# Right-angle live tool holder for BMT55 turrets

**Who and why**
- For shops whose CNC lathes have a driven BMT55 turret. They want to drill, mill and tap across the drive axis without moving the work to a second machine.
- Long drills run out of room in front of the turret, so the tool must start well back.

**Goals**
- Tool at 90 degrees to the drive. Drive speed up to 6,000 rpm, tool speed exactly half.
- Front of the tool clamping at most 35 mm ahead of the shank axis.
- Tools of 1 to 16 mm in ER25 collets (DIN 6499), changed from the front with hand wrenches.
- Run-out of the collet cone 0.005 mm or less.
- Coolant at 20 bar, through the tool and onto it from outside; each outlet can be shut.
- Yearly seal change without disturbing any bearing.

**Loads at the tool**
- 50 Nm peak, in both directions.
- 2,000 N along the tool towards the holder, and 1,500 N across it.

**Limits**
- 95 mm wide; 120 mm out from the mounting face; 50 mm ahead of the shank axis and 140 mm behind it.
- 9 kg.
- Emulsion and chips all round. The tool axis stays level as the turret indexes.

**Must fit**
- Pilot bore 55 mm; four M10 bolts on 64 x 64 mm; 15 mm key slots on the four sides.
- Drive coupling with an 8 mm slot (DIN 1809); tang ends 104 mm from the mounting face.
- Coolant arrives in the mounting face 15 mm behind the shank axis and 33 mm to one side; which side depends on the lathe.
- Our screw-on adapters: 50 mm face, four M5 on a 42 mm circle.

**Volume and making**
- 300 a year.
- We are a tool-holder maker with turning, milling, grinding, erosion, gear cutting, sheet work and hardening. Outside suppliers cast, forge, mould, weld and coat.

---

**What the loads come to**

Halving the speed doubles the torque, so 50 Nm at the tool is 25 Nm at the tang before losses. The 2,000 N thrust acts on a tool axis some 70 mm out from the mounting face. That is 140 Nm of tilting, or about 1.1 kN on each of two bolts 64 mm from the other pair. The 1,500 N across the tool can add 105 Nm, or 0.8 kN. An M10 bolt of class 8.8 clamps with over 25 kN, so the bolts carry these 1.9 kN easily. The difficult target is the 35 mm.

**Getting the tool back**

The obvious layout puts a bevel pinion straight on the drive shaft. The front spindle bearing then has to sit ahead of the pinion. The pinion's half height is 19 mm, a 32006 bearing is 17 mm wide and the nut's hexagon is 8.5 mm high: 44.5 mm before any seal or clearance. That fails.

So I first carry the drive rearward with a spur pair inside the flange. With 27 and 30 teeth of module 1.5 the centre distance is 1.5 x 57 / 2 = 42.75 mm. The front bearing now lies almost in line with the shank, and the spindle's face comes out 21.5 mm ahead of the shank axis.

The spur pair also takes part of the reduction: 30/27 x 27/15 = 2.0. I could leave the spurs at 1:1 and use a 15:30 bevel pair. That would fit within 120 mm, but the wheel grows from 62 to about 69 mm over its tips, and the rear bore and the head's end grow with it for no gain.

**Gears and how they are held**

The bevel pair is spiral, 35 degrees, module 2.25, face 12 mm. The wheel's mean pitch radius is 25.1 mm, so the tooth force is 50 / 0.0251 = 1,990 N. I estimate the flank stress at 1,290 MPa against 1,500 allowed, to be confirmed by test. The pinion is right-handed, so a right-hand cut pushes it out of mesh, with about 1.65 kN. Reversal pulls it in with about 0.8 kN, so its bearings must hold both ways: two 7203 B back to back.

The lay gear has only 6.7 mm of engagement on its shaft. A 5 mm key there would bear about 240 MPa. A 13 mm square without play carries the same 27.8 Nm at about 104 MPa at its corners, so both spur gears sit on squares. The bevel wheel has 18 mm of hub and takes a key: 50 / 0.013 = 3,850 N over 18 x 2.7 mm, or 79 MPa.

The pinion and its bearings sit in one cartridge, with the lay gear on the shaft's end. It is preloaded on the bench and comes out whole when its shim is changed. A second shim, in front of the wheel, sets the other half of the mesh.

**Spindle**

Taking the bearings at their middles, 74 mm apart, 1,500 N at the nose puts about 2,150 N on the front one. The bevel wheel's tooth forces can add about 1.1 kN there. A 32006 taper bearing, with a static rating of some 44 kN, takes that and the thrust in 17 mm. A pair of 7006 angular contact bearings needs 26 mm; with the gears left where they are, the nut would reach 39 mm. A 30203 at the rear completes the pair, back to back, with a ground spacer for preload. Both are P4 grade because of the run-out target.

The collet nut screws into the spindle, not over it. It stands only 8.5 mm proud, and with nut and collet out the 50 mm face is free for the adapters. Four notches in the nose take the second wrench.

**Housing in two bodies**

The 48 mm lay gear cannot enter through the 35 mm shank bore, so the gear room must open at a joint. I split the housing 21 mm from the mounting face into a shank body and a head. The turret's bolts run through both, and four M6 screws and two dowels hold them together off the machine. The room's roof leaves 2.5 mm of metal under the mounting face. A 2 mm key slot over it would leave 0.5 mm, so the set-back side has no key and the other three do.

**Coolant and seals**

Coolant could enter the spindle between two pressure seals on the 50 mm nose, but these would rub at 7.9 m/s. On a 12 mm sleeve at the spindle's tail the speed is pi x 0.012 x 50 = 1.9 m/s. So a drilling leads through the bearing carrier into a rear cover with a PTFE slide ring. Behind the ring, three drains at 120 degrees let leakage out before it can press on the grease seal, wherever the turret stands. A stop screw behind the collet shuts this path for solid tools. Three ball nozzles in the head's face wash the tool from outside, each shut by its own screw.

The mounting face has a port on each side; a plug shuts the one that the lathe does not feed. The front seal sits in a screwed collar that comes off over the nose. The rear seals come off with the cover, while the carrier keeps its own screws. The input seal lies open at the shank's end.

**Making 300 a year**

That number does not justify dies or patterns, so everything is cut from bar, block and sheet.

- Housing parts: 42CrMo4, milled or turned. Bearing seats are ground, outside parts blackened. Drillings are straight, and every seat is reached from outside.
- Shafts and gears: 16MnCr5, case-hardened. They need grinding stock on their seats; the input shaft is relieved between its two.
- Spur gears: hobbed with stock. After hardening, wire erosion finishes flanks and square in one holding, so they share an axis.
- Bevel gears: turned, milled on five axes with gaps open to a ball cutter, hardened, then lapped as a pair.
- Pinion shim and rating plate: laser-cut.

Bearings, seals, lock nut, collet, nozzles, the wheel's key, stock shims and screws are bought.

**Assembly**

1. Plug the head's cross drilling; fit nozzles and front bearing cup.
2. Pass the spindle in from the front with its bearing cone, seal sleeve, shim and key.
3. From the rear add bevel wheel, spacer, carrier, bearing cone and lock nut. The wheel cannot pass the head's 40 mm waist from the front.
4. Turn the finished cartridge into mesh on its shim; check contact and backlash.
5. Screw in the collar; close the rear with the sealed cover.
6. Build the input shaft into the shank body, grease both gear rooms, and dowel and screw the bodies together.
7. Add keys, O-rings, the remaining plugs, plate, stop screw, nut and collet.

**Check against the brief**

- 90 degrees, half speed: met. 6,000 rpm at the drive: to be tested for heating.
- Clamping front within 35 mm: met; 30 mm with the collet open, 25.6 mm when it has closed by 1 mm.
- ER25, 1 to 16 mm, hand wrenches: met, by changing the collet; a 1/8 in one is fitted.
- Adapter face: met, 50 mm with four M5 on 42 mm.
- Run-out 0.005 mm: to be tested. I expect 0.004 mm, but have no sum for it yet: the bearings' run-out, enlarged towards the nose, and the cone's grinding error must be added up. If they exceed the limit, the cone has to be ground while it turns in its own bearings.
- Coolant through the tool at 20 bar: to be tested for tightness. The tool needs a sealing disc in the nut.
- Coolant from outside: partly met. The nozzles lie flush beside the collar, so a bare jet reaches only long tools. Short ones need a bent pipe in the ball's M4 thread. Three such pipes must go with every holder; before release their bend has to be tried for reach over the collar and for clearance from the turning nose. The narrowest point is a 2.5 mm hexagon socket.
- Outlets can be shut: met, by screws.
- Seal change without touching bearings: met for the four seals that rub. The O-rings between carrier and head are missed: they come out only with the rear bearing. A question to the buyer before release: may these two, which do not rub, stay in until that bearing is renewed? If not, the rear end has to be laid out afresh.
- 50 Nm, 2,000 N and 1,500 N: to be tested. The stresses above leave margin, but the spur pair's flank stress and the tooth-root stress of both pairs, with reversal, have to be worked out before release.
- Size: met. 85 mm wide, 107 mm out, 44.2 mm ahead over the plate's rivets, 124 mm behind.
- Mass 9 kg: met, 7.7 kg.
- Emulsion and chips all round: to be tested for leaks.
- Turret interface: met. Pilot 54.98 mm, four 11 mm bolt holes on 64 x 64 mm, three keys 14.98 mm wide, tang 7.9 mm thick ending at 104 mm, a coolant port on each side, 33 mm out and 15 mm behind the axis.
- 300 a year: met, with no dies or patterns.

One weakness stays: the spur pair's backlash cannot be adjusted. It is 0.08 mm nominal, and I expect tolerances and heat to move it between 0.03 and 0.12 mm. I keep the fixed centre distance, but the point stays open until tolerances and heat are summed; if the teeth could bind, they must be cut thinner.

The model still lacks the three bent pipes, and it still has the rear end whose two O-rings come out only with the bearing.

design.py (build123d, millimetres) builds the pieces and their assembly, and ends with product, the parts list, where each made piece names the folder of its shop programs. Its other words: bodies: what moves as one, the first standing still; joins: how the copies of a body hold; joints: a tree, each at 0 in the pose drawn; after: joints that move first; holds_by: the pair that keeps a setting, or hand, or load; stops: copies that meet at the end of a range; couples: gears, screws, belts and cables; order: each copy with the way it comes from, and how far; show: about six seconds of the product at work; stands: false if it is held, hung or bolted down; mounted: what a wall, door or bench holds; comes_out: pulls right out; part_of: the larger machine; yearly: how many are made in a year; spec: the ratings, loads, sizes and flows of such a product; lead: screwed in along its way. Part 1 of 2:

FILE: design.py
"""Right-angle driven tool holder, BMT55, 2:1, ER25, with a set-back head and coolant through the spindle."""

from math import acos, atan, cos, hypot, log, pi, radians, sin, tan

from build123d import *


# Places count from the middle of the mounting face: y along the shank, z along the spindle.
# An outline lists the corners of a turned section: (diameter, height) or (diameter, height, chamfer).
BREAK = 0.5  # chamfer of outer edges
LEAD_IN = 0.3  # chamfer at the mouth of a seat
PRESS = 0.01  # k5 journals
TIGHT = 0.02  # bearing cups, the front journal and dowels
SLIP = 0.02  # g6 spigots
CORNERS = [(-1, -1), (1, -1), (1, 1), (-1, 1)]

# Housing
WIDTH = 85
TOP = WIDTH / 2
FACE = 8.5
BACK, BACK_CHAMFER = -73, 5
JOINT, FLANGE, END = -21, -34, -107
SPINDLE_Y = -70
END_BEVEL, END_BEVEL_ANGLE = 2.5, 30

# BMT55 turret interface: pilot 55 g6, four M10 on 64 x 64, keys for 15 mm slots, tang for an 8 mm slot like DIN 1809
PILOT_D, PILOT_L = 55 - SLIP, 30
NECK_D, NECK_L = 40, 75
BOLT_PITCH, BOLT_D, BOLT_HEAD_D, BOLT_SEAT = 64, 11, 18, -24
BOLTS = [(x * BOLT_PITCH / 2, z * BOLT_PITCH / 2) for x, z in CORNERS]
BOLT_RELIEF_W = 20  # opens the rear bolts' counterbores to the sides
KEY_W, KEY_L, KEY_H, KEY_R, KEY_CIRCLE = 15, 11, 8, 4.5, 73
KEY_SUNK, KEY_SCREW_SEAT, KEY_SLOT_START, KEY_SLOT_L = 2, 4, 30.9, 40
KEY_WAYS = [(1, 0), (0, 1), (-1, 0)]  # the set-back side has no key
KEY_SCREWS = [(x * KEY_CIRCLE / 2, z * KEY_CIRCLE / 2) for x, z in KEY_WAYS]
SHAFT_D, TANG_END, TANG_T, TANG_L, TANG_R = 18, 104, 7.9, 10, 1
RING_Y, RING_ROOT_D, RING_GROOVE_W = 24, 51, 3.4

# Joint of shank body and head, as (x, z)
JOINT_SCREWS = [(side * 34, z) for z in (16.5, -61) for side in (-1, 1)]
JOINT_SCREW_SEAT = -8
DOWELS = [(-30, 7), (33, -49)]
DOWEL_D, DOWEL_L, DOWEL_DEPTH = 6, 16, 9
PRY_W, PRY_DEPTH, PRY_GAP, PRY_R = 16, 6, 1, 5  # the slot under the rating plate, to lever the joint open
INPUT_ROOM_D, LAY_ROOM_D, CHAMBER_CORNER_R, CHAMBER_WAIST_R, CHAMBER_ROOF = 45, 49, 5.5, 12, -2.5
GASKET_OFFSET, GASKET_GROOVE_W = 1.3, 2
CORD, GLAND_DEPTH, PORT_GLAND_D, INLET_GLAND_D = 1.5, 1.15, 7.2, 8.8

# Gears: spur 27:30, then spiral bevel 15:27
PRESSURE_ANGLE, SPUR_BACKLASH, BEVEL_BACKLASH = 20, 0.08, 0.08
SPUR_MODULE, INPUT_TEETH, LAY_TEETH, SPUR_W, SPUR_HUB_D, LAY_HUB_L = 1.5, 27, 30, 9, 24, 0.5
BEVEL_MODULE, PINION_TEETH, WHEEL_TEETH, BEVEL_W, SPIRAL_ANGLE = 2.25, 15, 27, 12, 35
PINION_HAND = 1  # right-handed, so that a right-hand cut pushes the pinion out of mesh
ADDENDUM = {PINION_TEETH: 2.4, WHEEL_TEETH: 1.4}
CROWNING = {PINION_TEETH: 0.015, WHEEL_TEETH: 0}  # off each flank at toe and heel
ROOT_CLEARANCE = 0.6
CONE_DISTANCE = BEVEL_MODULE * hypot(PINION_TEETH, WHEEL_TEETH) / 2
LAY_Z = -SPUR_MODULE * (INPUT_TEETH + LAY_TEETH) / 2
PINION_BACK, WHEEL_WEB, WHEEL_RIM_BACK, WHEEL_BACK = 32, 13.5, 23, 31.5  # from the cones' apex
WHEEL_BORE, WHEEL_DISH_D, WHEEL_HUB_D, PULLER_CIRCLE = 26, 38, 46, 36
WHEEL_KEY = (8, WHEEL_BACK - WHEEL_WEB, 4, 3.3, 7)  # DIN 6885: width, length, depth in shaft and in hub, height
WHEEL_SHIM, PINION_SHIM = 1, 0.5  # nominal; chosen at assembly to set the bevel mesh
SQUARE_AF, SQUARE_R, SQUARE_ROOT_R, SQUARE_RUN_OUT = 13, 1, 0.5, 0.8  # DIN 79 squares carry the spur gears without play
END_WASHER_D, END_WASHER_T, END_WASHER_BORE, END_GAP, END_SCREW_HEAD_D = 22, 2.5, 9, 0.3, 13.44
WASHER_RECESS_D = END_WASHER_D + 1

# Bearings. Taper rollers: bore, outside, width over all, of cone and of cup, roller, rollers, cup angle
FRONT_BEARING = (30, 55, 17, 17, 13, 6, 19, 16)  # 32006
REAR_BEARING = (17, 40, 13.25, 12, 11, 5.4, 14, 13)  # 30203
# Angular contact, in matched pairs that stand back to back: outside, width, ball, balls
INPUT_BEARING = (35, 10, 5.2, 13)  # 7003; equal sleeves preload the pair
PINION_BEARING = (40, 12, 7.1, 10)  # 7203 B; a spacer as wide as the cartridge's rib preloads the pair
JOURNAL_D, INPUT_SEAT_D, PINION_SEAT_D = 17, INPUT_BEARING[0], PINION_BEARING[0] - PRESS
FRONT_SEAT_D, REAR_SEAT_D = FRONT_BEARING[1] - TIGHT, REAR_BEARING[1] - TIGHT
FRONT_CUP_Z, REAR_CUP_Z = -19, -77.5
FRONT_CONE_Z, REAR_CONE_Z = FRONT_CUP_Z + FRONT_BEARING[2], REAR_CUP_Z - REAR_BEARING[2]
WHEEL_SHOULDER_Z, WHEEL_BACK_Z = LAY_Z - WHEEL_WEB + WHEEL_SHIM, LAY_Z - WHEEL_BACK
INPUT_BEARING_Y, SLEEVE_L, SLEEVE_LAND = 6, 35, 3
SLEEVE_Y = INPUT_BEARING_Y + INPUT_BEARING[1]
INPUT_SHOULDER_Y = SLEEVE_Y + SLEEVE_L + INPUT_BEARING[1]
INNER_SLEEVE, OUTER_SLEEVE = (17.2, 22, SLEEVE_L), (30, 34.8, SLEEVE_L)  # bore, outside, length
SPINDLE_SPACER = (17.2, 30, WHEEL_BACK_Z - REAR_CONE_Z - REAR_BEARING[3])  # its length is ground to set the spindle's preload
SPACER_NOSE_D, SPACER_NOSE_L = 23, 1.5  # clears the bearing's cage
RETAINER_THREAD, RETAINER_W, RETAINER_SLOT_W, RETAINER_SLOT_DEPTH = 38, 8, 5, 2  # M38 x 1; clamps the outer rings and their sleeve on the shank's shoulder
LOCK_PITCH, LOCK_RELIEF_D, RELIEF_W = 1, 15.6, 2  # M17 x 1
FRONT_SEAL, INPUT_SEAL, REAR_SEAL, COOLANT_SEAL = (50, 58, 4), (SHAFT_D, 30, 7), (12, 22, 5), (12, 14, 2)
SEAL_SLEEVE = (9, REAR_SEAL[0], 16)  # the hard land of both rear seals, on the spindle's soft tail
INPUT_SEAL_Y = NECK_L - 8

# Pinion cartridge: it is preloaded on the bench, and comes out whole for a change of its shim
CARTRIDGE_D, CARTRIDGE_FLANGE_D, RIB_D, RIB_W = 45, 48, 34, 1.5
EAR_CIRCLE, EAR_D, EAR_T, EAR_FILLET, EAR_ANGLES = 56, 8, 4, 5, (45, 135, 270)
EAR_Y = JOINT + PINION_SHIM + EAR_T
EARS = [(EAR_CIRCLE / 2 * cos(radians(a)), EAR_CIRCLE / 2 * sin(radians(a))) for a in EAR_ANGLES]
CARTRIDGE_SCREWS = [(x, LAY_Z - y) for x, y in EARS]
PINION_BACK_Y = SPINDLE_Y + PINION_BACK
RIB_Y = PINION_BACK_Y + PINION_BEARING[1]
CARTRIDGE_END_Y = RIB_Y + RIB_W + PINION_BEARING[1]
SPUR_Y = CARTRIDGE_END_Y + LAY_HUB_L
INPUT_HUB_L = INPUT_BEARING_Y - SPUR_Y - SPUR_W

# Rooms in the housing, as (diameter, floor)
CAGE_ROOM, WAIST_D, WHEEL_ROOM_Z = (48, FRONT_CUP_Z - 1.5), 40, -52
CARTRIDGE_ROOM, PINION_ROOM = (CARTRIDGE_D, PINION_BACK_Y - 1), (39.5, -60)

# Spindle nose
NOSE, NOSE_D, NOSE_SHOULDER_D = 21.5, FRONT_SEAL[0], 40
NOTCH_W, NOTCH_DEPTH, NOTCH_L, NOTCH_R = 8, 2.5, 11, 3
ADAPTER_CIRCLE = 42  # four M5
COLLAR_D, COLLAR_H, RECESS_D, RECESS_Z = 64.5, 8.5, 70, 7
COLLAR_THREAD, COLLAR_PITCH, COLLAR_THREAD_L, COLLAR_SKIRT_L = 62, 1, 7, 12  # the collar comes off over the nose with its seal
COLLAR_THREAD_Z = RECESS_Z - COLLAR_THREAD_L - 0.5
COLLAR_CORE, COLLAR_PILOT = (COLLAR_THREAD - COLLAR_PITCH, COLLAR_THREAD_Z - 1.5), (60.5, FRONT_CUP_Z + FRONT_BEARING[4])
COLLAR_RING, COLLAR_GLAND_D, COLLAR_GLAND_W = (60, CORD), 62.3, 2.2
PIN_HOLE_D, PIN_HOLE_DEPTH, PIN_HOLE_Z = 4, 3, 4.5  # for a hook spanner
NUT_THREAD, NUT_PITCH, NUT_AF, NUT_CORNERS_D, NUT_HEX_H, NUT_BORE = 32, 1.5, 24, 27.2, 8.5, 20
NUT_THREAD_L, NUT_SEAT_D, NUT_RECESS_D = 8, 25, 26.6
DISC_SEAT_D, DISC_SEAT_Z = 21, 3.5  # takes the 21 x 4 ER25 sealing disc that goes with a coolant-fed tool
LIP_D, LIP_T, LIP_OFFSET, LIP_PLAY = 25.9, 1.1, 1.1, 0.2
ACCESSORY_HOLES = [(side * 34.5, -97.5) for side in (-1, 1)]  # M10

# DIN 6499 ER25 collet and its seat; the recessed nut screws into the spindle, not onto it
ER_MOUTH_D, ER_ANGLE, ER_DEPTH, ER_NOSE_ANGLE = 25, 8, 29, 30
COLLET_D, COLLET_L, COLLET_NOSE_L, COLLET_GROOVE_D, COLLET_GROOVE_W, COLLET_GAUGE = 26, 34, 5, 22, 3.1, 11.7
COLLET_BORE, COLLET_SLOT = 3.175, 0.5
COLLET_FACE_D = COLLET_D - 2 * COLLET_NOSE_L * tan(radians(ER_NOSE_ANGLE))
COLLET_Z = NOSE - NUT_THREAD_L + LIP_T + LIP_PLAY + COLLET_NOSE_L
MOUTH_Z = COLLET_Z - COLLET_GAUGE
POCKET_Z = MOUTH_Z - ER_DEPTH - 5  # seat of the screw that shuts the spindle's duct for solid tools

# Rear of the spindle
CARRIER_W, CARRIER_CORNERS_D, CARRIER_T, CARRIER_SCREW_SUNK = 2 * (SPINDLE_Y - END), 94, 21, 5.5
CARRIER_SCREWS = [(x * 28, y * 28) for x, y in CORNERS]
JACK_HOLES, JACK_THREAD_L = [(side * 31, side * 17) for side in (-1, 1)], 10  # M5, to draw the carrier off with the rear cone
COVER_D, COVER_H, COVER_SPIGOT_L, COVER_SCREW_SUNK = 64, 30, 5, 7
REAR_BORE_D, REAR_LEAD_IN, CARRIER_RING_D = 63, 0.6, 59
COVER_Z = BACK - CARRIER_T
COVER_SCREWS = [(26.5 * cos(radians(a)), 26.5 * sin(radians(a))) for a in (90, 210, 330)]
REAR_SEAL_DEPTH, DRAIN_DEPTH, BACKING_DEPTH, FEED_DEPTH = 13, 15, 20, 25.3
DRAIN_D, DRAIN_ANGLES = 3, (30, 150, 270)  # one drain points downhill wherever the turret stands
COOLANT_GLAND_D, COOLANT_GLAND_W, BACKING_D = 17, 2.2, 19
BACKING_RING = (COOLANT_SEAL[0] + 0.2, BACKING_D - 0.06, 2)
BACKING_Z = COVER_Z - BACKING_DEPTH

# Coolant and grease
NOZZLE_D, NOZZLE_L, NOZZLE_R, NOZZLE_ANGLES = 12, 8, 38.4, (160, 40, -20)
NOZZLES = [(NOZZLE_R * cos(radians(a)), SPINDLE_Y + NOZZLE_R * sin(radians(a))) for a in NOZZLE_ANGLES]
BALL_D, BALL_DEPTH, BALL_FLAT, NOZZLE_THREAD, NOZZLE_REACH = 10, 3.5, 4, 10, 18  # M10 x 1
DUCT_D, OVERRUN, NOZZLE_FEED_D, SPINDLE_DUCT_D, SLANT_DUCT_D = 4.2, 2.5, 9, 5, 3.5
GALLERY_X, GALLERY_Z, CROSS_DUCT_L = 33, -15, 80
RISER_ANGLE, RISER_R, COVER_DUCT_R = -60, 37, 27
PORTS = [(side * GALLERY_X, GALLERY_Z) for side in (-1, 1)]
RISER_WAY = Vector(cos(radians(RISER_ANGLE)), sin(radians(RISER_ANGLE)))
RISER_X, RISER_Y = RISER_R * RISER_WAY.X, SPINDLE_Y + RISER_R * RISER_WAY.Y
SLANT_DUCT = RISER_R * RISER_WAY - (0, 0, GLAND_DEPTH), COVER_DUCT_R * RISER_WAY - (0, 0, CARRIER_T)
FEED_MOUTH = -COVER_D / 2 * RISER_WAY - (0, 0, FEED_DEPTH)
# The left plug greases the spur gears, the right one the bevel gears by a flute in the cartridge; old grease leaves at the purge plug
GREASE_PLUGS = [(side * 16.5, -29) for side in (-1, 1)]
PLUG_SUNK, RAMP_W, RAMP_L, RAMP_ANGLE = 0.8, 8, 5.5, 5  # the right plug sits in a slanted spot face
RAMP_CENTRE = Vector(*GREASE_PLUGS[1], TOP - RAMP_L * tan(radians(RAMP_ANGLE)))
GREASE_DEPTHS, PURGE_Z = (55, 71), -58
GREASE_OUTLET = (GREASE_PLUGS[0][0], TOP - GREASE_DEPTHS[0] + OVERRUN)
FLUTE_D, FLUTE_DEPTH, FLUTE_ANGLE, FLUTE_L = 6, 1.2, -45, 11.5
FLUTE_R = (CARTRIDGE_D + FLUTE_D) / 2 - FLUTE_DEPTH

# Rating plate
PLATE_L, PLATE_W, PLATE_T, PLATE_R, PLATE_Y = 40, 20, 0.5, 1, JOINT / 2
RIVET_D, RIVET_L, RIVET_PITCH, RIVET_CLEAR_D = 2, 5, 34.5, 2.3

AXIS_HEIGHT = COVER_H - COVER_Z


def seat_d(depth):
    """Diameter of the 8 degree collet cone, below its mouth."""
    return ER_MOUTH_D - 2 * depth * tan(radians(ER_ANGLE))


def nut_seat_z(d):
    """Height in the nut at which its 30 degree seat has this diameter."""
    return COLLET_Z - NOSE - (d - COLLET_FACE_D) / 2 / tan(radians(ER_NOSE_ANGLE))


def pitch_angle(teeth):
    return atan(teeth / (PINION_TEETH + WHEEL_TEETH - teeth))


def on_cone(teeth, distance, height):
    """Corner of a bevel blank at a cone distance; its height over the pitch cone is given at the heel."""
    angle, height = pitch_angle(teeth), height * distance / CONE_DISTANCE
    return 2 * (distance * sin(angle) + height * cos(angle)), distance * cos(angle) - height * sin(angle)


def tooth_tips(teeth):
    return [on_cone(teeth, distance, ADDENDUM[teeth]) for distance in (CONE_DISTANCE - BEVEL_W, CONE_DISTANCE)]


def land(d, start, end, first=0, last=0):
    """A cylinder in an outline, with the chamfers at its start and its end."""
    return [(d, start, first), (d, end, last)]


def chamfered(outline):
    """The points of an outline with its chamfers worked in."""
    points = []
    for i, (d, z, *size) in enumerate(outline):
        corner = Vector(d / 2, z)
        if any(size):
            neighbours = outline[i - 1], outline[(i + 1) % len(outline)]
            points += [corner + (Vector(n[0] / 2, n[1]) - corner).normalized() * size[0] for n in neighbours]
        else:
            points.append(corner)
    return [(p.X, p.Y) for p in points]


def half_section(outside, inside=()):
    """Sketch to revolve about z. Both outlines run the same way; without an inside the piece is solid."""
    inside = inside or [(0, outside[0][1]), (0, outside[-1][1])]
    with BuildSketch(Plane.XZ) as sketch:
        Polygon(*chamfered([*outside, *reversed(inside)]), align=None)
    return sketch.sketch


def groove(d1, d2, start, width):
    """Cuts a ring out of the piece that is being built."""
    revolve(half_section(land(d1, start, start + width), land(d2, start, start + width)), Axis.Z, mode=Mode.SUBTRACT)


def tapped(d, core, thread_depth, drill_depth, mouth):
    """Cuts a tapped hole at each of the current locations."""
    CounterSinkHole(d / 2, mouth / 2, thread_depth, 90)
    Hole(core / 2, drill_depth)


def dowel_hole(d):
    """Cuts a reamed hole at each of the current locations."""
    CounterSinkHole(d / 2, DOWEL_D / 2 + LEAD_IN, DOWEL_DEPTH, 90)
    Hole(DOWEL_D / 2 - 0.1, DOWEL_DEPTH + 1)


def facing(way, y, spots):
    """Locations at (x, z) spots of a face that looks along +y or -y."""
    return Locations(*[Plane((x, y, z), (1, 0, 0), (0, way, 0)) for x, z in spots])


# Tapped holes: thread, core, thread depth, drill depth, mouth
JOINT_TAP, END_TAP, M4_TAP = (6, 5, 8.5, 10.5, 6.4), (6, 5, 11, 13.5, 8.4), (4, 3.3, 7.5, 9.5, 4.2)
CARRIER_TAP, COVER_TAP = (5, 4.2, 11.5, 14, 5.4), (4, 3.3, 9, 11.5, 4.4)
M5_TAP, ACCESSORY_TAP = (5, 4.2, 7.5, 9.5, 5.4), (10, 8.5, 12, 16, 12.5)
PLUG_TAP, PORT_TAP = (5, DUCT_D, 7, 9, 6.4), (5, DUCT_D, 7, 9, 5.2)
STOP_THREAD, STOP_THREAD_L = 6, 9
M4_CLEAR, M5_CLEAR, M6_CLEAR = (4.5, 8), (5.5, 10), (6.6, 11)  # hole and counterbore

# Turned sections
SHANK_OUTSIDE = [*land(PILOT_D, 0, PILOT_L - 2.5), (PILOT_D - 2, PILOT_L), *land(NECK_D, PILOT_L, NECK_L, 0, 1)]
SHANK_INSIDE = [*land(RETAINER_THREAD, CHAMBER_ROOF, INPUT_BEARING_Y - 1), *land(INPUT_SEAT_D, INPUT_BEARING_Y - 1, INPUT_SHOULDER_Y, BREAK),
                *land(28, INPUT_SHOULDER_Y, INPUT_SEAL_Y), *land(INPUT_SEAL[1], INPUT_SEAL_Y, NECK_L, 0, BREAK)]
PILOT_GROOVE = (PILOT_D, RING_ROOT_D, RING_Y - RING_GROOVE_W / 2, RING_GROOVE_W)
RETAINER_RELIEF = (RETAINER_THREAD - 2, RETAINER_THREAD + 0.4, INPUT_BEARING_Y - 1 - RELIEF_W, RELIEF_W)
BETWEEN_SEATS = (SLEEVE_Y + SLEEVE_LAND, SLEEVE_L - 2 * SLEEVE_LAND)
SEAT_RELIEF, JOURNAL_RELIEF = (INPUT_SEAT_D - 1, INPUT_SEAT_D + 0.2, *BETWEEN_SEATS), (JOURNAL_D + 1, JOURNAL_D - 0.2, *BETWEEN_SEATS)

INPUT_SQUARE = (SPUR_Y + END_WASHER_T + END_GAP, INPUT_BEARING_Y + SQUARE_RUN_OUT)  # end and root
INPUT_OUTSIDE = [*land(JOURNAL_D + PRESS, INPUT_SQUARE[0], INPUT_SHOULDER_Y, LEAD_IN), *land(22, INPUT_SHOULDER_Y, INPUT_SHOULDER_Y + 3, 0.3, 0.3),
                 *land(SHAFT_D, INPUT_SHOULDER_Y + 3, TANG_END, 0, 0.8)]

WASHER_OUTSIDE = land(END_WASHER_D, -END_WASHER_T, 0, 0, 0.3)
WASHER_INSIDE = land(END_WASHER_BORE, -END_WASHER_T, 0, 0, (END_SCREW_HEAD_D - END_WASHER_BORE) / 2)

PINION_HEEL = on_cone(PINION_TEETH, CONE_DISTANCE, -(PINION_BACK - WHEEL_TEETH * BEVEL_MODULE / 2) / sin(pitch_angle(PINION_TEETH)))
PINION_SQUARE = (SPUR_Y + SPUR_W - END_WASHER_T - END_GAP - SPINDLE_Y, CARTRIDGE_END_Y - SQUARE_RUN_OUT - SPINDLE_Y)
PINION_OUTSIDE = [*tooth_tips(PINION_TEETH), PINION_HEEL, *land(JOURNAL_D + PRESS, PINION_HEEL[1], PINION_SQUARE[0], 0, LEAD_IN)]

CARTRIDGE_OUTSIDE = [*land(CARTRIDGE_D - SLIP / 2, PINION_BACK_Y, EAR_Y - EAR_T, BREAK), *land(EAR_CIRCLE + EAR_D + 1, EAR_Y - EAR_T, EAR_Y),
                     *land(CARTRIDGE_D + 1, EAR_Y, CARTRIDGE_END_Y, 0, BREAK)]
CARTRIDGE_INSIDE = [*land(PINION_SEAT_D, PINION_BACK_Y, RIB_Y, BREAK), *land(RIB_D, RIB_Y, RIB_Y + RIB_W), *land(PINION_SEAT_D, RIB_Y + RIB_W, CARTRIDGE_END_Y, 0, BREAK)]

WHEEL_TOE, WHEEL_RIM = tooth_tips(WHEEL_TEETH)
BACK_CONE = 2 / tan(pitch_angle(WHEEL_TEETH))  # diameter lost for each mm of height
WHEEL_OUTSIDE = [WHEEL_TOE, WHEEL_RIM, (WHEEL_RIM[0] - BACK_CONE * (WHEEL_RIM_BACK - WHEEL_RIM[1]), WHEEL_RIM_BACK), *land(WHEEL_HUB_D, WHEEL_RIM_BACK, WHEEL_BACK, 0, BREAK)]
WHEEL_INSIDE = [(WHEEL_DISH_D, WHEEL_WEB), *land(WHEEL_BORE, WHEEL_WEB, WHEEL_BACK, BREAK, 0.2)]

LOCK_END_Z = REAR_CONE_Z - 10.75
STUB_END_Z = LOCK_END_Z - SEAL_SLEEVE[2]
SPINDLE_OUTSIDE = [*land(SEAL_SLEEVE[0] + PRESS, STUB_END_Z, LOCK_END_Z, BREAK), *land(JOURNAL_D, LOCK_END_Z, REAR_CONE_Z - 1, 0.7),
                   *land(JOURNAL_D + PRESS, REAR_CONE_Z, WHEEL_BACK_Z + 0.5), *land(WHEEL_BORE + PRESS, WHEEL_BACK_Z + 0.5, WHEEL_SHOULDER_Z, LEAD_IN),
                   *land(FRONT_BEARING[0] - 0.4, WHEEL_SHOULDER_Z, FRONT_CUP_Z - 2, 0.2), *land(FRONT_BEARING[0] + TIGHT, FRONT_CUP_Z, FRONT_CONE_Z),
                   *land(NOSE_SHOULDER_D, FRONT_CONE_Z, FRONT_CONE_Z + 1), *land(NOSE_D, FRONT_CONE_Z + 1, NOSE, 0.3, BREAK)]
SPINDLE_INSIDE = [*land(SPINDLE_DUCT_D, STUB_END_Z, POCKET_Z), *land(seat_d(ER_DEPTH), POCKET_Z, MOUTH_Z - ER_DEPTH),
                  (ER_MOUTH_D, MOUTH_Z), *land(NUT_THREAD, MOUTH_Z, NOSE, 0, BREAK)]
SPINDLE_RELIEF = (JOURNAL_D + 1, LOCK_RELIEF_D, REAR_CONE_Z - 1.5, RELIEF_W)
NUT_RELIEF = (NUT_THREAD - 2, NUT_THREAD + 0.4, MOUTH_Z, 2.5)
SPACER_OUTSIDE = [*land(SPINDLE_SPACER[1], 0, SPINDLE_SPACER[2] - SPACER_NOSE_L, 0.2), *land(SPACER_NOSE_D, SPINDLE_SPACER[2] - SPACER_NOSE_L, SPINDLE_SPACER[2], 0, 0.2)]

FRONT_SEAL_TOP = -3.5  # from the collar's shoulder
COLLAR_OUTSIDE = [*land(COLLAR_PILOT[0] - 2 * SLIP, -COLLAR_SKIRT_L, -COLLAR_THREAD_L, LEAD_IN), *land(COLLAR_THREAD, 0.8 - COLLAR_THREAD_L, 0),
                  *land(COLLAR_D, 0, COLLAR_H, 0.2, BREAK)]
COLLAR_INSIDE = [*land(FRONT_SEAL[1], -COLLAR_SKIRT_L, FRONT_SEAL_TOP, LEAD_IN), *land(NOSE_D + 0.6, FRONT_SEAL_TOP, 3), *land(NOSE_D + 4.5, 3, COLLAR_H, 0, 0.3)]
COLLAR_RELIEF = (COLLAR_THREAD + 1, COLLAR_RING[0], -COLLAR_GLAND_W, COLLAR_GLAND_W)

LIP_BORE = LIP_D - 2 * LIP_OFFSET - 0.2  # as turned, before the lip is milled off centre
NUT_OUTSIDE = [*land(NUT_THREAD, -NUT_THREAD_L, 0, 0.9, BREAK), *land(NUT_CORNERS_D, 0, NUT_HEX_H, 0, BREAK)]
NUT_SEAT = [(d, nut_seat_z(d)) for d in (NUT_SEAT_D, DISC_SEAT_D)]
NUT_INSIDE = [*land(LIP_BORE, -NUT_THREAD_L, LIP_T - NUT_THREAD_L), *land(NUT_RECESS_D, LIP_T - NUT_THREAD_L, NUT_SEAT[0][1]), *NUT_SEAT,
              (DISC_SEAT_D, DISC_SEAT_Z), *land(NUT_BORE, DISC_SEAT_Z, NUT_HEX_H, 0, 0.3)]

RETAINER_OUTSIDE = [*land(INPUT_SEAT_D - 0.5, 0, 2, 0.3), *land(RETAINER_THREAD, 2, RETAINER_W, 0.7, 0.7)]
RETAINER_INSIDE = land(30, 0, RETAINER_W, 0.3, 0.3)

CARRIER_TOP, CARRIER_FLOOR, CARRIER_CUP = LAY_Z - WHEEL_RIM_BACK - BACK - 0.75, WHEEL_BACK_Z - BACK - 0.75, REAR_CUP_Z - BACK
CARRIER_OUTSIDE = [*land(CARRIER_CORNERS_D, -CARRIER_T, 0, BREAK, 0.3), *land(REAR_BORE_D - SLIP, 0, CARRIER_TOP, 0, BREAK)]
CARRIER_INSIDE = [*land(REAR_BEARING[1] + 2 * GASKET_GROOVE_W, -CARRIER_T, GLAND_DEPTH - CARRIER_T), *land(REAR_SEAT_D, GLAND_DEPTH - CARRIER_T, CARRIER_CUP, 0.2),
                  *land(33, CARRIER_CUP, CARRIER_FLOOR), *land(WHEEL_HUB_D + 2, CARRIER_FLOOR, CARRIER_TOP)]
CARRIER_GROOVE = (REAR_BORE_D, CARRIER_RING_D, 2, 3.2)

SNAP_GROOVE_W, NUT_ROOM_DEPTH = 1.1, REAR_SEAL_DEPTH - REAR_SEAL[2]
COVER_OUTSIDE = [*land(COVER_D, -COVER_H, 0, BREAK, 0.3), *land(REAR_SEAT_D - 2 * SLIP, 0, COVER_SPIGOT_L, 0, LEAD_IN)]
COVER_INSIDE = [(0, -COVER_H), (0, -FEED_DEPTH - 2.2), *land(COOLANT_SEAL[0] + 0.4, -FEED_DEPTH - 2.2, -BACKING_DEPTH - COOLANT_GLAND_W),
                *land(COOLANT_GLAND_D, -BACKING_DEPTH - COOLANT_GLAND_W, -BACKING_DEPTH, 0, 0.2), *land(BACKING_D, -BACKING_DEPTH, -REAR_SEAL_DEPTH, 0, 0.3),
                *land(REAR_SEAL[1], -REAR_SEAL_DEPTH, -NUT_ROOM_DEPTH, 0, BREAK), *land(37, -NUT_ROOM_DEPTH, COVER_SPIGOT_L, 0, 0.3)]
COVER_GROOVE = (BACKING_D - 1, BACKING_D + 0.8, BACKING_RING[2] - BACKING_DEPTH, SNAP_GROOVE_W)


def chamber(y, grow=0):
    """Sketch of the room round spur gears and cartridge, waisted between the turret bolts; it looks along -y."""
    with BuildSketch(Plane.XZ.offset(-y)) as sketch:
        with Locations((0, LAY_Z)):
            Rectangle(LAY_ROOM_D, LAY_ROOM_D / 2, align=(Align.CENTER, Align.MAX))
            Circle(LAY_ROOM_D / 2)
        Circle(INPUT_ROOM_D / 2)
        fillet(sketch.vertices().group_by(Axis.Y)[0], CHAMBER_CORNER_R)
        fillet(sketch.vertices().filter_by_position(Axis.Y, LAY_Z + 1, -1), CHAMBER_WAIST_R)
        if grow:
            offset(amount=grow)
    return sketch.sketch


def cartridge_flange():
    """Sketch of the three-eared flange and of its shim."""
    with BuildSketch() as sketch:
        Circle(CARTRIDGE_FLANGE_D / 2)
        for x, y in EARS:
            SlotCenterPoint((x / 2, y / 2), (x, y), EAR_D)
        fillet([v for v in sketch.vertices() if abs(hypot(v.X, v.Y) - CARTRIDGE_FLANGE_D / 2) < 0.01 and abs(v.Y) > 1], EAR_FILLET)
        with Locations(*EARS):
            Circle(M4_CLEAR[0] / 2, mode=Mode.SUBTRACT)
    return sketch.sketch


def chamfer_back():
    """Cuts the two long rear edges off the housing half that is being built."""
    with BuildSketch(Plane.XZ) as sketch:
        Polygon((TOP, BACK), (TOP, BACK + BACK_CHAMFER), (TOP - BACK_CHAMFER, BACK), align=None)
        mirror(about=Plane.YZ)
    extrude(sketch.sketch, amount=-END, dir=(0, -1, 0), mode=Mode.SUBTRACT)


def flats(plane, across, end, root, radius):
    """Cuts two opposite flats on the end of the shaft that is being built."""
    with BuildSketch(plane) as sketch, Locations((0, end)), GridLocations(across + SHAFT_D, 0, 2, 1):
        RectangleRounded(SHAFT_D, 2 * abs(end - root), radius)
    extrude(sketch.sketch, amount=SHAFT_D, both=True, mode=Mode.SUBTRACT)


def gear_seat(end, root):
    """Cuts the square and the end screw's hole into the shaft that is being built."""
    for plane in (Plane.XZ, Plane.YZ):
        flats(plane, SQUARE_AF + PRESS, end, root, SQUARE_ROOT_R)
    with Locations(Plane((0, 0, end), (1, 0, 0), (0, 0, end - root))):
        tapped(*END_TAP)


def spur_blank(teeth, hub_l):
    """Outside and inside of a spur gear, without its teeth and its square."""
    return ([*land(SPUR_MODULE * (teeth + 2), 0, SPUR_W, 0.3, 0.3), *land(SPUR_HUB_D, SPUR_W, SPUR_W + hub_l)],
            [*land(WASHER_RECESS_D, 0, END_WASHER_T), *land(SQUARE_AF - 1, END_WASHER_T, SPUR_W + hub_l, 0, 1)])


def bevel_gap(teeth, hand):
    """One tooth gap: spherical involute flanks and a round root along a logarithmic spiral, apex at the origin."""
    pitch, mate = pitch_angle(teeth), PINION_TEETH + WHEEL_TEETH - teeth
    pressure = atan(tan(radians(PRESSURE_ANGLE)) / cos(radians(SPIRAL_ANGLE)))
    base = pi / 2 - acos(sin(pitch) * cos(pressure))
    half_gap = (pi * BEVEL_MODULE / 2 + (ADDENDUM[mate] - ADDENDUM[teeth]) * tan(pressure) + BEVEL_BACKLASH / 2) / (BEVEL_MODULE * teeth)
    low, high = -ADDENDUM[mate], ADDENDUM[teeth] + 0.4

    def involute(polar):
        return acos(cos(polar) / cos(base)) / sin(base) - acos(tan(base) / tan(polar)) if polar > base else 0

    def ray(distance, height, side):
        polar = pitch + atan(height / CONE_DISTANCE)
        spiral = hand * tan(radians(SPIRAL_ANGLE)) / sin(pitch) * log(distance / (CONE_DISTANCE - BEVEL_W / 2))
        crown = CROWNING[teeth] * (2 * (CONE_DISTANCE - distance) / BEVEL_W - 1) ** 2 / (distance * sin(pitch))
        turn = spiral + side * (half_gap + crown + involute(polar) - involute(pitch))
        return Vector(sin(polar) * cos(turn), sin(polar) * sin(turn), cos(polar))

    def point(station, height, side):
        distance = station
        for _ in range(12):  # slides along the flank into the section's plane
            distance = station / ray(distance, height, side).dot(ray(station, 0, 0))
        return ray(distance, height, side) * distance

    first = CONE_DISTANCE - BEVEL_W - (2 if teeth == PINION_TEETH else 0.6)
    sections = []
    for station in [first + (CONE_DISTANCE + 0.5 - first) * i / 5 for i in range(6)]:
        left, right = [[point(station, low + (high - low) * i / 5, side) for i in range(6)] for side in (-1, 1)]
        with BuildLine() as outline:
            Spline(left)
            Line(left[-1], right[-1])
            Spline(right[::-1])
            ThreePointArc(right[0], point(station, low - ROOT_CLEARANCE, 0), left[0])
        sections.append(Face(outline.wire()))
    with BuildPart() as gap:
        loft(sections)
    return gap.part


def make_head():
    with BuildPart() as head:
        with BuildSketch(Plane.YZ):
            Polygon((END, BACK), (JOINT, BACK), (JOINT, TOP), (FLANGE, TOP), (FLANGE, FACE), (END, FACE), align=None)
        extrude(amount=WIDTH / 2, both=True)
        chamfer([e for e in head.edges() if e.center() != Vector(0, FLANGE, FACE)], BREAK)
        with BuildSketch(Plane.XY.offset(BACK)):
            Polygon((TOP, END), (TOP, END + END_BEVEL), (TOP - END_BEVEL * tan(radians(END_BEVEL_ANGLE)), END), align=None)
            mirror(about=Plane.YZ)
        extrude(amount=FACE - BACK, dir=(0, 0, 1), mode=Mode.SUBTRACT)
        chamfer_back()

        # Spindle bore, from the face and from the back
        with Locations((0, SPINDLE_Y, FACE)):
            for d, floor in [(RECESS_D, RECESS_Z), (COLLAR_THREAD, COLLAR_THREAD_Z), COLLAR_CORE, COLLAR_PILOT, CAGE_ROOM, (WAIST_D, BACK)]:
                Hole(d / 2, FACE - floor)
        with Locations((0, SPINDLE_Y, RECESS_Z)):
            CounterSinkHole(COLLAR_GLAND_D / 2, COLLAR_GLAND_D / 2 + LEAD_IN, COLLAR_GLAND_W, 90)
        with Locations((0, SPINDLE_Y, COLLAR_PILOT[1])):
            CounterSinkHole(FRONT_SEAT_D / 2, FRONT_SEAT_D / 2 + BREAK, COLLAR_PILOT[1] - FRONT_CUP_Z, 90)
        with Locations(Plane((0, SPINDLE_Y, BACK), (1, 0, 0), (0, 0, -1))):
            CounterSinkHole(REAR_BORE_D / 2, REAR_BORE_D / 2 + REAR_LEAD_IN, WHEEL_ROOM_Z - BACK, 90)
            with Locations(*CARRIER_SCREWS):
                tapped(*CARRIER_TAP)

        # Joint face: O-ring groove, pinion bore, screws, dowels and turret bolts
        extrude(chamber(JOINT, GASKET_OFFSET + GASKET_GROOVE_W / 2) - chamber(JOINT, GASKET_OFFSET - GASKET_GROOVE_W / 2), amount=GLAND_DEPTH, dir=(0, -1, 0), mode=Mode.SUBTRACT)
        with facing(1, JOINT, [(0, LAY_Z)]):
            CounterSinkHole(CARTRIDGE_D / 2, CARTRIDGE_D / 2 + LEAD_IN, JOINT - CARTRIDGE_ROOM[1], 90)
        with facing(1, CARTRIDGE_ROOM[1], [(0, LAY_Z)]):
            CounterSinkHole(PINION_ROOM[0] / 2, CARTRIDGE_D / 2, CARTRIDGE_ROOM[1] - PINION_ROOM[1], 90)
        with facing(1, JOINT, CARTRIDGE_SCREWS):
            tapped(*M4_TAP)
        with facing(1, JOINT, JOINT_SCREWS):
            tapped(*JOINT_TAP)
        with facing(1, JOINT, DOWELS):
            dowel_hole(DOWEL_D - TIGHT)
        with facing(-1, END, BOLTS):
            CounterBoreHole(BOLT_D / 2, BOLT_HEAD_D / 2, BOLT_SEAT - END)
        with BuildSketch(Plane.YZ.offset(-TOP), Plane.YZ.offset(TOP)), Locations((END, -BOLT_PITCH / 2)):
            SlotOverall(2 * (FLANGE - END), BOLT_RELIEF_W)
        extrude(amount=TOP - BOLT_PITCH / 2, both=True, mode=Mode.SUBTRACT)

        # Face
        with Locations(*[(x, y, FACE) for x, y in ACCESSORY_HOLES]):
            tapped(*ACCESSORY_TAP)
        with Locations(*[(x, y, FACE) for x, y in NOZZLES]):
            CounterBoreHole(NOZZLE_FEED_D / 2, NOZZLE_D / 2, NOZZLE_L, FACE - GALLERY_Z + OVERRUN)
            Hole(NOZZLE_THREAD / 2, NOZZLE_REACH + OVERRUN)

        # Grease ways
        for (x, y), depth in zip(GREASE_PLUGS, GREASE_DEPTHS):
            with Locations((x, y, TOP)):
                tapped(*PLUG_TAP)
                Hole(DUCT_D / 2, depth)
        with BuildSketch(Plane(RAMP_CENTRE).rotated((0, -RAMP_ANGLE, 0))):
            SlotCenterPoint((RAMP_L, 0), (0, 0), RAMP_W)
        extrude(amount=RAMP_W, mode=Mode.SUBTRACT)
        with facing(1, JOINT, [GREASE_OUTLET]):
            Hole(DUCT_D / 2, JOINT - GREASE_PLUGS[0][1])
        with Locations(Plane((-TOP, SPINDLE_Y, PURGE_Z), z_dir=(-1, 0, 0))):
            tapped(*PLUG_TAP)
            Hole(DUCT_D / 2, TOP)

        # Coolant: two galleries, the cross drilling that joins them, and the riser to the rear cover
        with facing(1, JOINT, PORTS):
            Hole(DUCT_D / 2, JOINT - RISER_Y + OVERRUN)
        with Locations(Plane((TOP, RISER_Y, GALLERY_Z), z_dir=(1, 0, 0))):
            tapped(*PLUG_TAP)
            Hole(DUCT_D / 2, CROSS_DUCT_L)
        with Locations((RISER_X, RISER_Y, BACK)):
            Hole(DUCT_D / 2, GALLERY_Z - BACK + OVERRUN)
    return head.part


def make_shank_body():
    with BuildPart() as shank:
        revolve(half_section(SHANK_OUTSIDE), Axis.Z)
        groove(*PILOT_GROOVE)
    with BuildPart() as bore:
        revolve(half_section([(0, CHAMBER_ROOF), (0, NECK_L)], [(2 * r, z) for r, z in chamfered([*SHANK_INSIDE, (NECK_D, NECK_L)])[:-1]]), Axis.Z)
        for _, d, start, width in (RETAINER_RELIEF, SEAT_RELIEF):
            with Locations((0, 0, start + width / 2)):
                Cylinder(d / 2, width)
    with BuildPart() as body:
        with Locations((0, JOINT / 2, (TOP + BACK) / 2)):
            Box(WIDTH, -JOINT, TOP - BACK)
        chamfer(body.edges(), BREAK)
        chamfer_back()
        add(shank.part, rotation=(-90, 0, 0))
        add(bore.part, rotation=(-90, 0, 0), mode=Mode.SUBTRACT)

        # Joint face
        extrude(chamber(CHAMBER_ROOF), amount=CHAMBER_ROOF - JOINT, dir=(0, -1, 0), mode=Mode.SUBTRACT)
        with BuildSketch(Plane.XZ.offset(-JOINT)), Locations((0, TOP)):
            RectangleRounded(PRY_W, 2 * PRY_DEPTH, PRY_R)
        extrude(amount=-PRY_GAP, mode=Mode.SUBTRACT)
        with facing(-1, JOINT, DOWELS):
            dowel_hole(DOWEL_D + SLIP)
        with facing(-1, JOINT, PORTS):
            CounterBoreHole(DUCT_D / 2, PORT_GLAND_D / 2, GLAND_DEPTH)

        # Mounting face
        with BuildSketch(Plane.XZ):
            with PolarLocations(KEY_SLOT_START + KEY_SLOT_L / 2, len(KEY_WAYS), angular_range=270):
                RectangleRounded(KEY_SLOT_L, KEY_W, 4)
        extrude(amount=KEY_SUNK, mode=Mode.SUBTRACT)
        with facing(1, -KEY_SUNK, KEY_SCREWS):
            tapped(*M4_TAP)
        with facing(1, 0, BOLTS):
            CounterSinkHole(BOLT_D / 2, BOLT_D / 2 + BREAK, -JOINT, 90)
        with facing(1, 0, JOINT_SCREWS):
            CounterBoreHole(M6_CLEAR[0] / 2, M6_CLEAR[1] / 2, -JOINT_SCREW_SEAT)
        with facing(1, 0, PORTS):
            Hole(INLET_GLAND_D / 2, GLAND_DEPTH)
        with facing(1, -GLAND_DEPTH, PORTS):
            tapped(*PORT_TAP)
        with Locations((0, PLATE_Y, TOP)), GridLocations(RIVET_PITCH, 0, 2, 1):
            Hole(RIVET_D / 2, RIVET_L + 1)
    return body.part


def make_alignment_key():
    with BuildPart() as key:
        with BuildSketch() as outline:
            Rectangle(KEY_L, KEY_W - SLIP)
            fillet(outline.vertices().group_by(Axis.X)[0], KEY_R)
        extrude(amount=KEY_H)
        chamfer(key.edges().group_by(Axis.Z)[-1], BREAK)
        with Locations((0, 0, KEY_H)):
            CounterBoreHole(M4_CLEAR[0] / 2, M4_CLEAR[1] / 2, KEY_H - KEY_SCREW_SEAT)
    return key.part


def make_input_shaft():
    with BuildPart() as shaft:
        revolve(half_section(INPUT_OUTSIDE), Axis.Z)
        groove(*JOURNAL_RELIEF)
        gear_seat(*INPUT_SQUARE)
        flats(Plane.XZ, TANG_T, TANG_END, TANG_END - TANG_L, TANG_R)
    return shaft.part


def make_spur_gear(teeth, hub_l):
    pitch_r = SPUR_MODULE * teeth / 2
    base_r, root_r = pitch_r * cos(radians(PRESSURE_ANGLE)), pitch_r - 1.25 * SPUR_MODULE

    def involute(r):
        return tan(acos(base_r / r)) - acos(base_r / r)

    half_gap = (pi * SPUR_MODULE + SPUR_BACKLASH) / 4 / pitch_r - involute(pitch_r)
    radii = [base_r + (pitch_r + 1.2 * SPUR_MODULE - base_r) * i / 5 for i in range(6)]
    flank = [(r * cos(half_gap + involute(r)), r * sin(half_gap + involute(r))) for r in radii]
    with BuildPart() as gap:
        with BuildSketch():
            with BuildLine():
                Spline(flank)
                Spline((root_r, 0), flank[0], tangents=((0, 1), (1, 0.1)), tangent_scalars=(1.3, 1.3))
                Line(flank[-1], (flank[-1][0], 0))
                mirror(about=Plane.XZ)
            make_face()
        extrude(amount=SPUR_W, dir=(0, 0, 1))
    with BuildPart() as gear:
        revolve(half_section(*spur_blank(teeth, hub_l)), Axis.Z)
        with BuildSketch():
            RectangleRounded(SQUARE_AF, SQUARE_AF, SQUARE_R)
        extrude(amount=SPUR_W + hub_l, mode=Mode.SUBTRACT)
        with PolarLocations(0, teeth, 180 / teeth):
            add(gap.part, mode=Mode.SUBTRACT)
    return gear.part


def make_input_gear():
    return make_spur_gear(INPUT_TEETH, INPUT_HUB_L)


def make_lay_gear():
    return make_spur_gear(LAY_TEETH, LAY_HUB_L)


def make_end_washer():
    with BuildPart() as washer:
        revolve(half_section(WASHER_OUTSIDE, WASHER_INSIDE), Axis.Z)
    return washer.part


def make_bevel_pinion():
    gap = bevel_gap(PINION_TEETH, PINION_HAND)
    with BuildPart() as pinion:
        revolve(half_section(PINION_OUTSIDE), Axis.Z)
        gear_seat(*PINION_SQUARE)
        with PolarLocations(0, PINION_TEETH):
            add(gap, mode=Mode.SUBTRACT)
    return pinion.part


def make_pinion_cartridge():
    with BuildPart() as cartridge:
        revolve(half_section(CARTRIDGE_OUTSIDE, CARTRIDGE_INSIDE), Axis.Z)
        extrude(cartridge_flange(), amount=-SPINDLE_Y, both=True, mode=Mode.INTERSECT)
        with Locations((0, 0, PINION_BACK_Y)), PolarLocations(FLUTE_R, 1, FLUTE_ANGLE):
            Cylinder(FLUTE_D / 2, 2 * FLUTE_L, mode=Mode.SUBTRACT)
    return cartridge.part


def make_pinion_shim():
    with BuildPart() as shim:
        extrude(cartridge_flange(), amount=PINION_SHIM, dir=(0, 0, 1))
        Hole(CARTRIDGE_D / 2 + 0.15)
    return shim.part


def make_bevel_wheel():
    gap = bevel_gap(WHEEL_TEETH, -PINION_HAND)
    with BuildPart() as wheel:
        revolve(half_section(WHEEL_OUTSIDE, WHEEL_INSIDE), Axis.Z)
        Box(WHEEL_BORE / 2 + WHEEL_KEY[3], WHEEL_KEY[0], WIDTH, align=(Align.MIN, Align.CENTER, Align.CENTER), mode=Mode.SUBTRACT)
        with Locations((0, 0, WHEEL_BACK)), PolarLocations(PULLER_CIRCLE / 2, 2, 90):  # for a puller
            tapped(*M5_TAP)
        with PolarLocations(0, WHEEL_TEETH):
            add(gap, mode=Mode.SUBTRACT)
    return wheel.part


def make_spindle():
    with BuildPart() as spindle:
        revolve(half_section(SPINDLE_OUTSIDE, SPINDLE_INSIDE), Axis.Z)
        groove(*SPINDLE_RELIEF)
        groove(*NUT_RELIEF)
        with BuildSketch(Plane.YZ.offset(WHEEL_BORE / 2 - WHEEL_KEY[2])), Locations((0, WHEEL_BACK_Z + WHEEL_KEY[1] / 2)):
            SlotCenterToCenter(WHEEL_KEY[1], WHEEL_KEY[0], rotation=90)
        extrude(amount=WHEEL_KEY[4], mode=Mode.SUBTRACT)
        with BuildSketch(*[plane.offset(side * NOSE_D / 2) for plane in (Plane.XZ, Plane.YZ) for side in (-1, 1)]), Locations((0, NOSE)):
            RectangleRounded(NOTCH_W, 2 * NOTCH_L, NOTCH_R)
        extrude(amount=NOTCH_DEPTH, both=True, mode=Mode.SUBTRACT)
        with Locations((0, 0, NOSE)), PolarLocations(ADAPTER_CIRCLE / 2, 4, 45):
            tapped(*M5_TAP)
        with Locations((0, 0, POCKET_Z)):
            Hole(STOP_THREAD / 2, STOP_THREAD_L)
    return spindle.part


def make_collar():
    with BuildPart() as collar:
        revolve(half_section(COLLAR_OUTSIDE, COLLAR_INSIDE), Axis.Z)
        groove(*COLLAR_RELIEF)
        with PolarLocations(COLLAR_D / 2, 4), Locations(Pos(Z=PIN_HOLE_Z) * Rot(Y=90)):
            Hole(PIN_HOLE_D / 2, PIN_HOLE_DEPTH)
    return collar.part

def make_collet_nut():
    with BuildPart() as nut:
        revolve(half_section(NUT_OUTSIDE, NUT_INSIDE), Axis.Z)
        with Locations((LIP_OFFSET, 0, -NUT_THREAD_L)):  # the off-centre lip that pulls the collet out
            Hole(LIP_D / 2, LIP_T)
        with BuildSketch():
            Circle(NUT_THREAD / 2)
            RegularPolygon(NUT_AF / 2, 6, major_radius=False, mode=Mode.SUBTRACT)
        extrude(amount=NUT_HEX_H, mode=Mode.SUBTRACT)
    return nut.part


def make_retaining_ring():
    with BuildPart() as ring:
        revolve(half_section(RETAINER_OUTSIDE, RETAINER_INSIDE), Axis.Z)
        with Locations((0, 0, RETAINER_W)), PolarLocations(0, 2, angular_range=180):
            Box(2 * RETAINER_THREAD, RETAINER_SLOT_W, 2 * RETAINER_SLOT_DEPTH, mode=Mode.SUBTRACT)
    return ring.part


def make_bearing_carrier():
    with BuildPart() as carrier:
        revolve(half_section(CARRIER_OUTSIDE, CARRIER_INSIDE), Axis.Z)
        groove(*CARRIER_GROOVE)
        with BuildPart(mode=Mode.INTERSECT) as square:
            Box(CARRIER_W, CARRIER_W, 2 * CARRIER_T)
            chamfer(square.edges().group_by(Axis.Z)[0], BREAK)
        with Locations(*[Plane((x, y, -CARRIER_T), z_dir=(0, 0, -1)) for x, y in CARRIER_SCREWS]):
            CounterBoreHole(M5_CLEAR[0] / 2, M5_CLEAR[1] / 2, CARRIER_SCREW_SUNK)
        with Locations(*[Plane((x, y, -CARRIER_T), z_dir=(0, 0, -1)) for x, y in JACK_HOLES]):
            CounterBoreHole(M5_TAP[0] / 2, M5_CLEAR[0] / 2, CARRIER_T - JACK_THREAD_L)
        with Locations(*[Plane((x, y, -CARRIER_T), z_dir=(0, 0, -1)) for x, y in COVER_SCREWS]):
            tapped(*COVER_TAP)
        with Locations(RISER_R * RISER_WAY):
            Hole(PORT_GLAND_D / 2, GLAND_DEPTH)
        with Locations(Plane(SLANT_DUCT[0], z_dir=SLANT_DUCT[0] - SLANT_DUCT[1])):
            Hole(SLANT_DUCT_D / 2)
    return carrier.part


def make_rear_cover():
    with BuildPart() as cover:
        revolve(half_section(COVER_OUTSIDE, COVER_INSIDE), Axis.Z)
        groove(*COVER_GROOVE)
        with Locations(*[Plane((x, y, -COVER_H), z_dir=(0, 0, -1)) for x, y in COVER_SCREWS]):
            CounterBoreHole(M4_CLEAR[0] / 2, M4_CLEAR[1] / 2, COVER_SCREW_SUNK)
        with Locations(COVER_DUCT_R * RISER_WAY):
            CounterBoreHole(DUCT_D / 2, PORT_GLAND_D / 2, GLAND_DEPTH, FEED_DEPTH + OVERRUN)
        with Locations(Plane(FEED_MOUTH, z_dir=-RISER_WAY)):
            tapped(*PORT_TAP)
            Hole(DUCT_D / 2, COVER_D / 2 + COVER_DUCT_R)
        with PolarLocations(COVER_D / 2, len(DRAIN_ANGLES), DRAIN_ANGLES[0]), Locations(Pos(Z=-DRAIN_DEPTH) * Rot(Y=90)):
            Hole(DRAIN_D / 2, COVER_D / 2)
    return cover.part


def make_rating_plate():
    with BuildPart() as plate:
        with BuildSketch():
            RectangleRounded(PLATE_L, PLATE_W, PLATE_R)
            with GridLocations(RIVET_PITCH, 0, 2, 1):
                Circle(RIVET_CLEAR_D / 2, mode=Mode.SUBTRACT)
        extrude(amount=PLATE_T)
    return plate.part


def make_ring(bore, outside, length, edge=0):
    with BuildPart() as ring:
        revolve(half_section(land(outside, 0, length, edge, edge), land(bore, 0, length, edge, edge)), Axis.Z)
    return ring.part


def make_inner_sleeve():
    return make_ring(*INNER_SLEEVE, 0.2)


def make_outer_sleeve():
    return make_ring(*OUTER_SLEEVE, 0.2)


def make_spindle_spacer():
    with BuildPart() as spacer:
        revolve(half_section(SPACER_OUTSIDE, land(SPINDLE_SPACER[0], 0, SPINDLE_SPACER[2], 0.2, 0.2)), Axis.Z)
    return spacer.part


def make_backing_ring():
    return make_ring(*BACKING_RING)


# Bought parts


def make_collet():
    shoulder = COLLET_NOSE_L + COLLET_GROOVE_W
    outside = [(COLLET_FACE_D, 0), (COLLET_D, -COLLET_NOSE_L), *land(COLLET_GROOVE_D, -COLLET_NOSE_L, -shoulder),
               (seat_d(shoulder - COLLET_GAUGE), -shoulder), (seat_d(COLLET_L - COLLET_GAUGE), -COLLET_L, 1)]
    with BuildPart() as collet:
        revolve(half_section(outside, [*land(COLLET_BORE, 0, -18, 0.2), *land(8, -18, -COLLET_L)]), Axis.Z)
        with Locations((0, 0, 5 - COLLET_L / 2)), PolarLocations(0, 4, angular_range=180):
            Box(2 * COLLET_D, COLLET_SLOT, COLLET_L, mode=Mode.SUBTRACT)
        with Locations((0, 0, -4 - COLLET_L / 2)), PolarLocations(3 + COLLET_D / 2, 8, 22.5):
            Box(COLLET_D, COLLET_SLOT, COLLET_L, mode=Mode.SUBTRACT)
    return collet.part


def make_taper_bearing(bore, outside, width, cone_w, cup_w, roller, count, angle):
    """Cup, and cone with its rollers; the cup's back lies on z = 0."""
    middle, mean_d, taper = width - 0.53 * cone_w, (bore + outside) / 2, 2

    def race(side, z):
        return mean_d + side * roller / cos(radians(angle - taper)) + 2 * (z - middle) * tan(radians(angle - taper + side * taper)) + 0.15, z

    with BuildPart() as cup:
        revolve(half_section(land(outside, 0, cup_w, 0.6), [race(1, 0), race(1, cup_w)]), Axis.Z)
    with BuildPart() as cone:
        rib_d, rib_z = race(-1, width - 0.19 * cone_w)
        revolve(half_section([race(-1, width - cone_w), (rib_d, rib_z), *land(rib_d + 0.7 * roller, rib_z, width)], land(bore, width - cone_w, width, 0, 0.6)), Axis.Z)
        with PolarLocations(mean_d / 2, count), Locations(Pos(Z=middle) * Rot(Y=angle - taper)):
            flare = 0.33 * cone_w * tan(radians(taper))
            Cone(roller / 2 - flare, roller / 2 + flare, 0.66 * cone_w)
    return cup.part, cone.part


def make_angular_bearing(outside, width, ball, count):
    """Outer ring, and inner ring with its balls; the outer ring's thick face lies on z = 0."""
    mean_d, middle = (JOURNAL_D + outside) / 2, width / 2
    with BuildPart() as outer:
        inside = [*land(mean_d + 0.4 * ball, 0, middle), *land(mean_d + 0.94 * ball, middle, width)]
        revolve(half_section(land(outside, 0, width, 0.3, 0.3), inside), Axis.Z)
        with Locations((0, 0, middle)):
            Torus(mean_d / 2, 0.52 * ball, mode=Mode.SUBTRACT)
    with BuildPart() as inner:
        revolve(half_section(land(mean_d - 0.6 * ball, 0, width), land(JOURNAL_D, 0, width, 0.3, 0.3)), Axis.Z)
        with Locations((0, 0, middle)), PolarLocations(mean_d / 2, count):
            Sphere(ball / 2)
    return outer.part, inner.part


def make_lock_nut():
    with BuildPart() as nut:
        revolve(half_section(land(28, 0, 10, 2.5), land(JOURNAL_D, 0, 10)), Axis.Z)
        with PolarLocations(14, 3, 60):
            Box(4, 4, 20, mode=Mode.SUBTRACT)
        with PolarLocations(14, 3), Locations(Pos(Z=6) * Rot(Y=90)):  # locking screws
            CounterBoreHole(1.25, 2.5, 1, 2)
    return nut.part
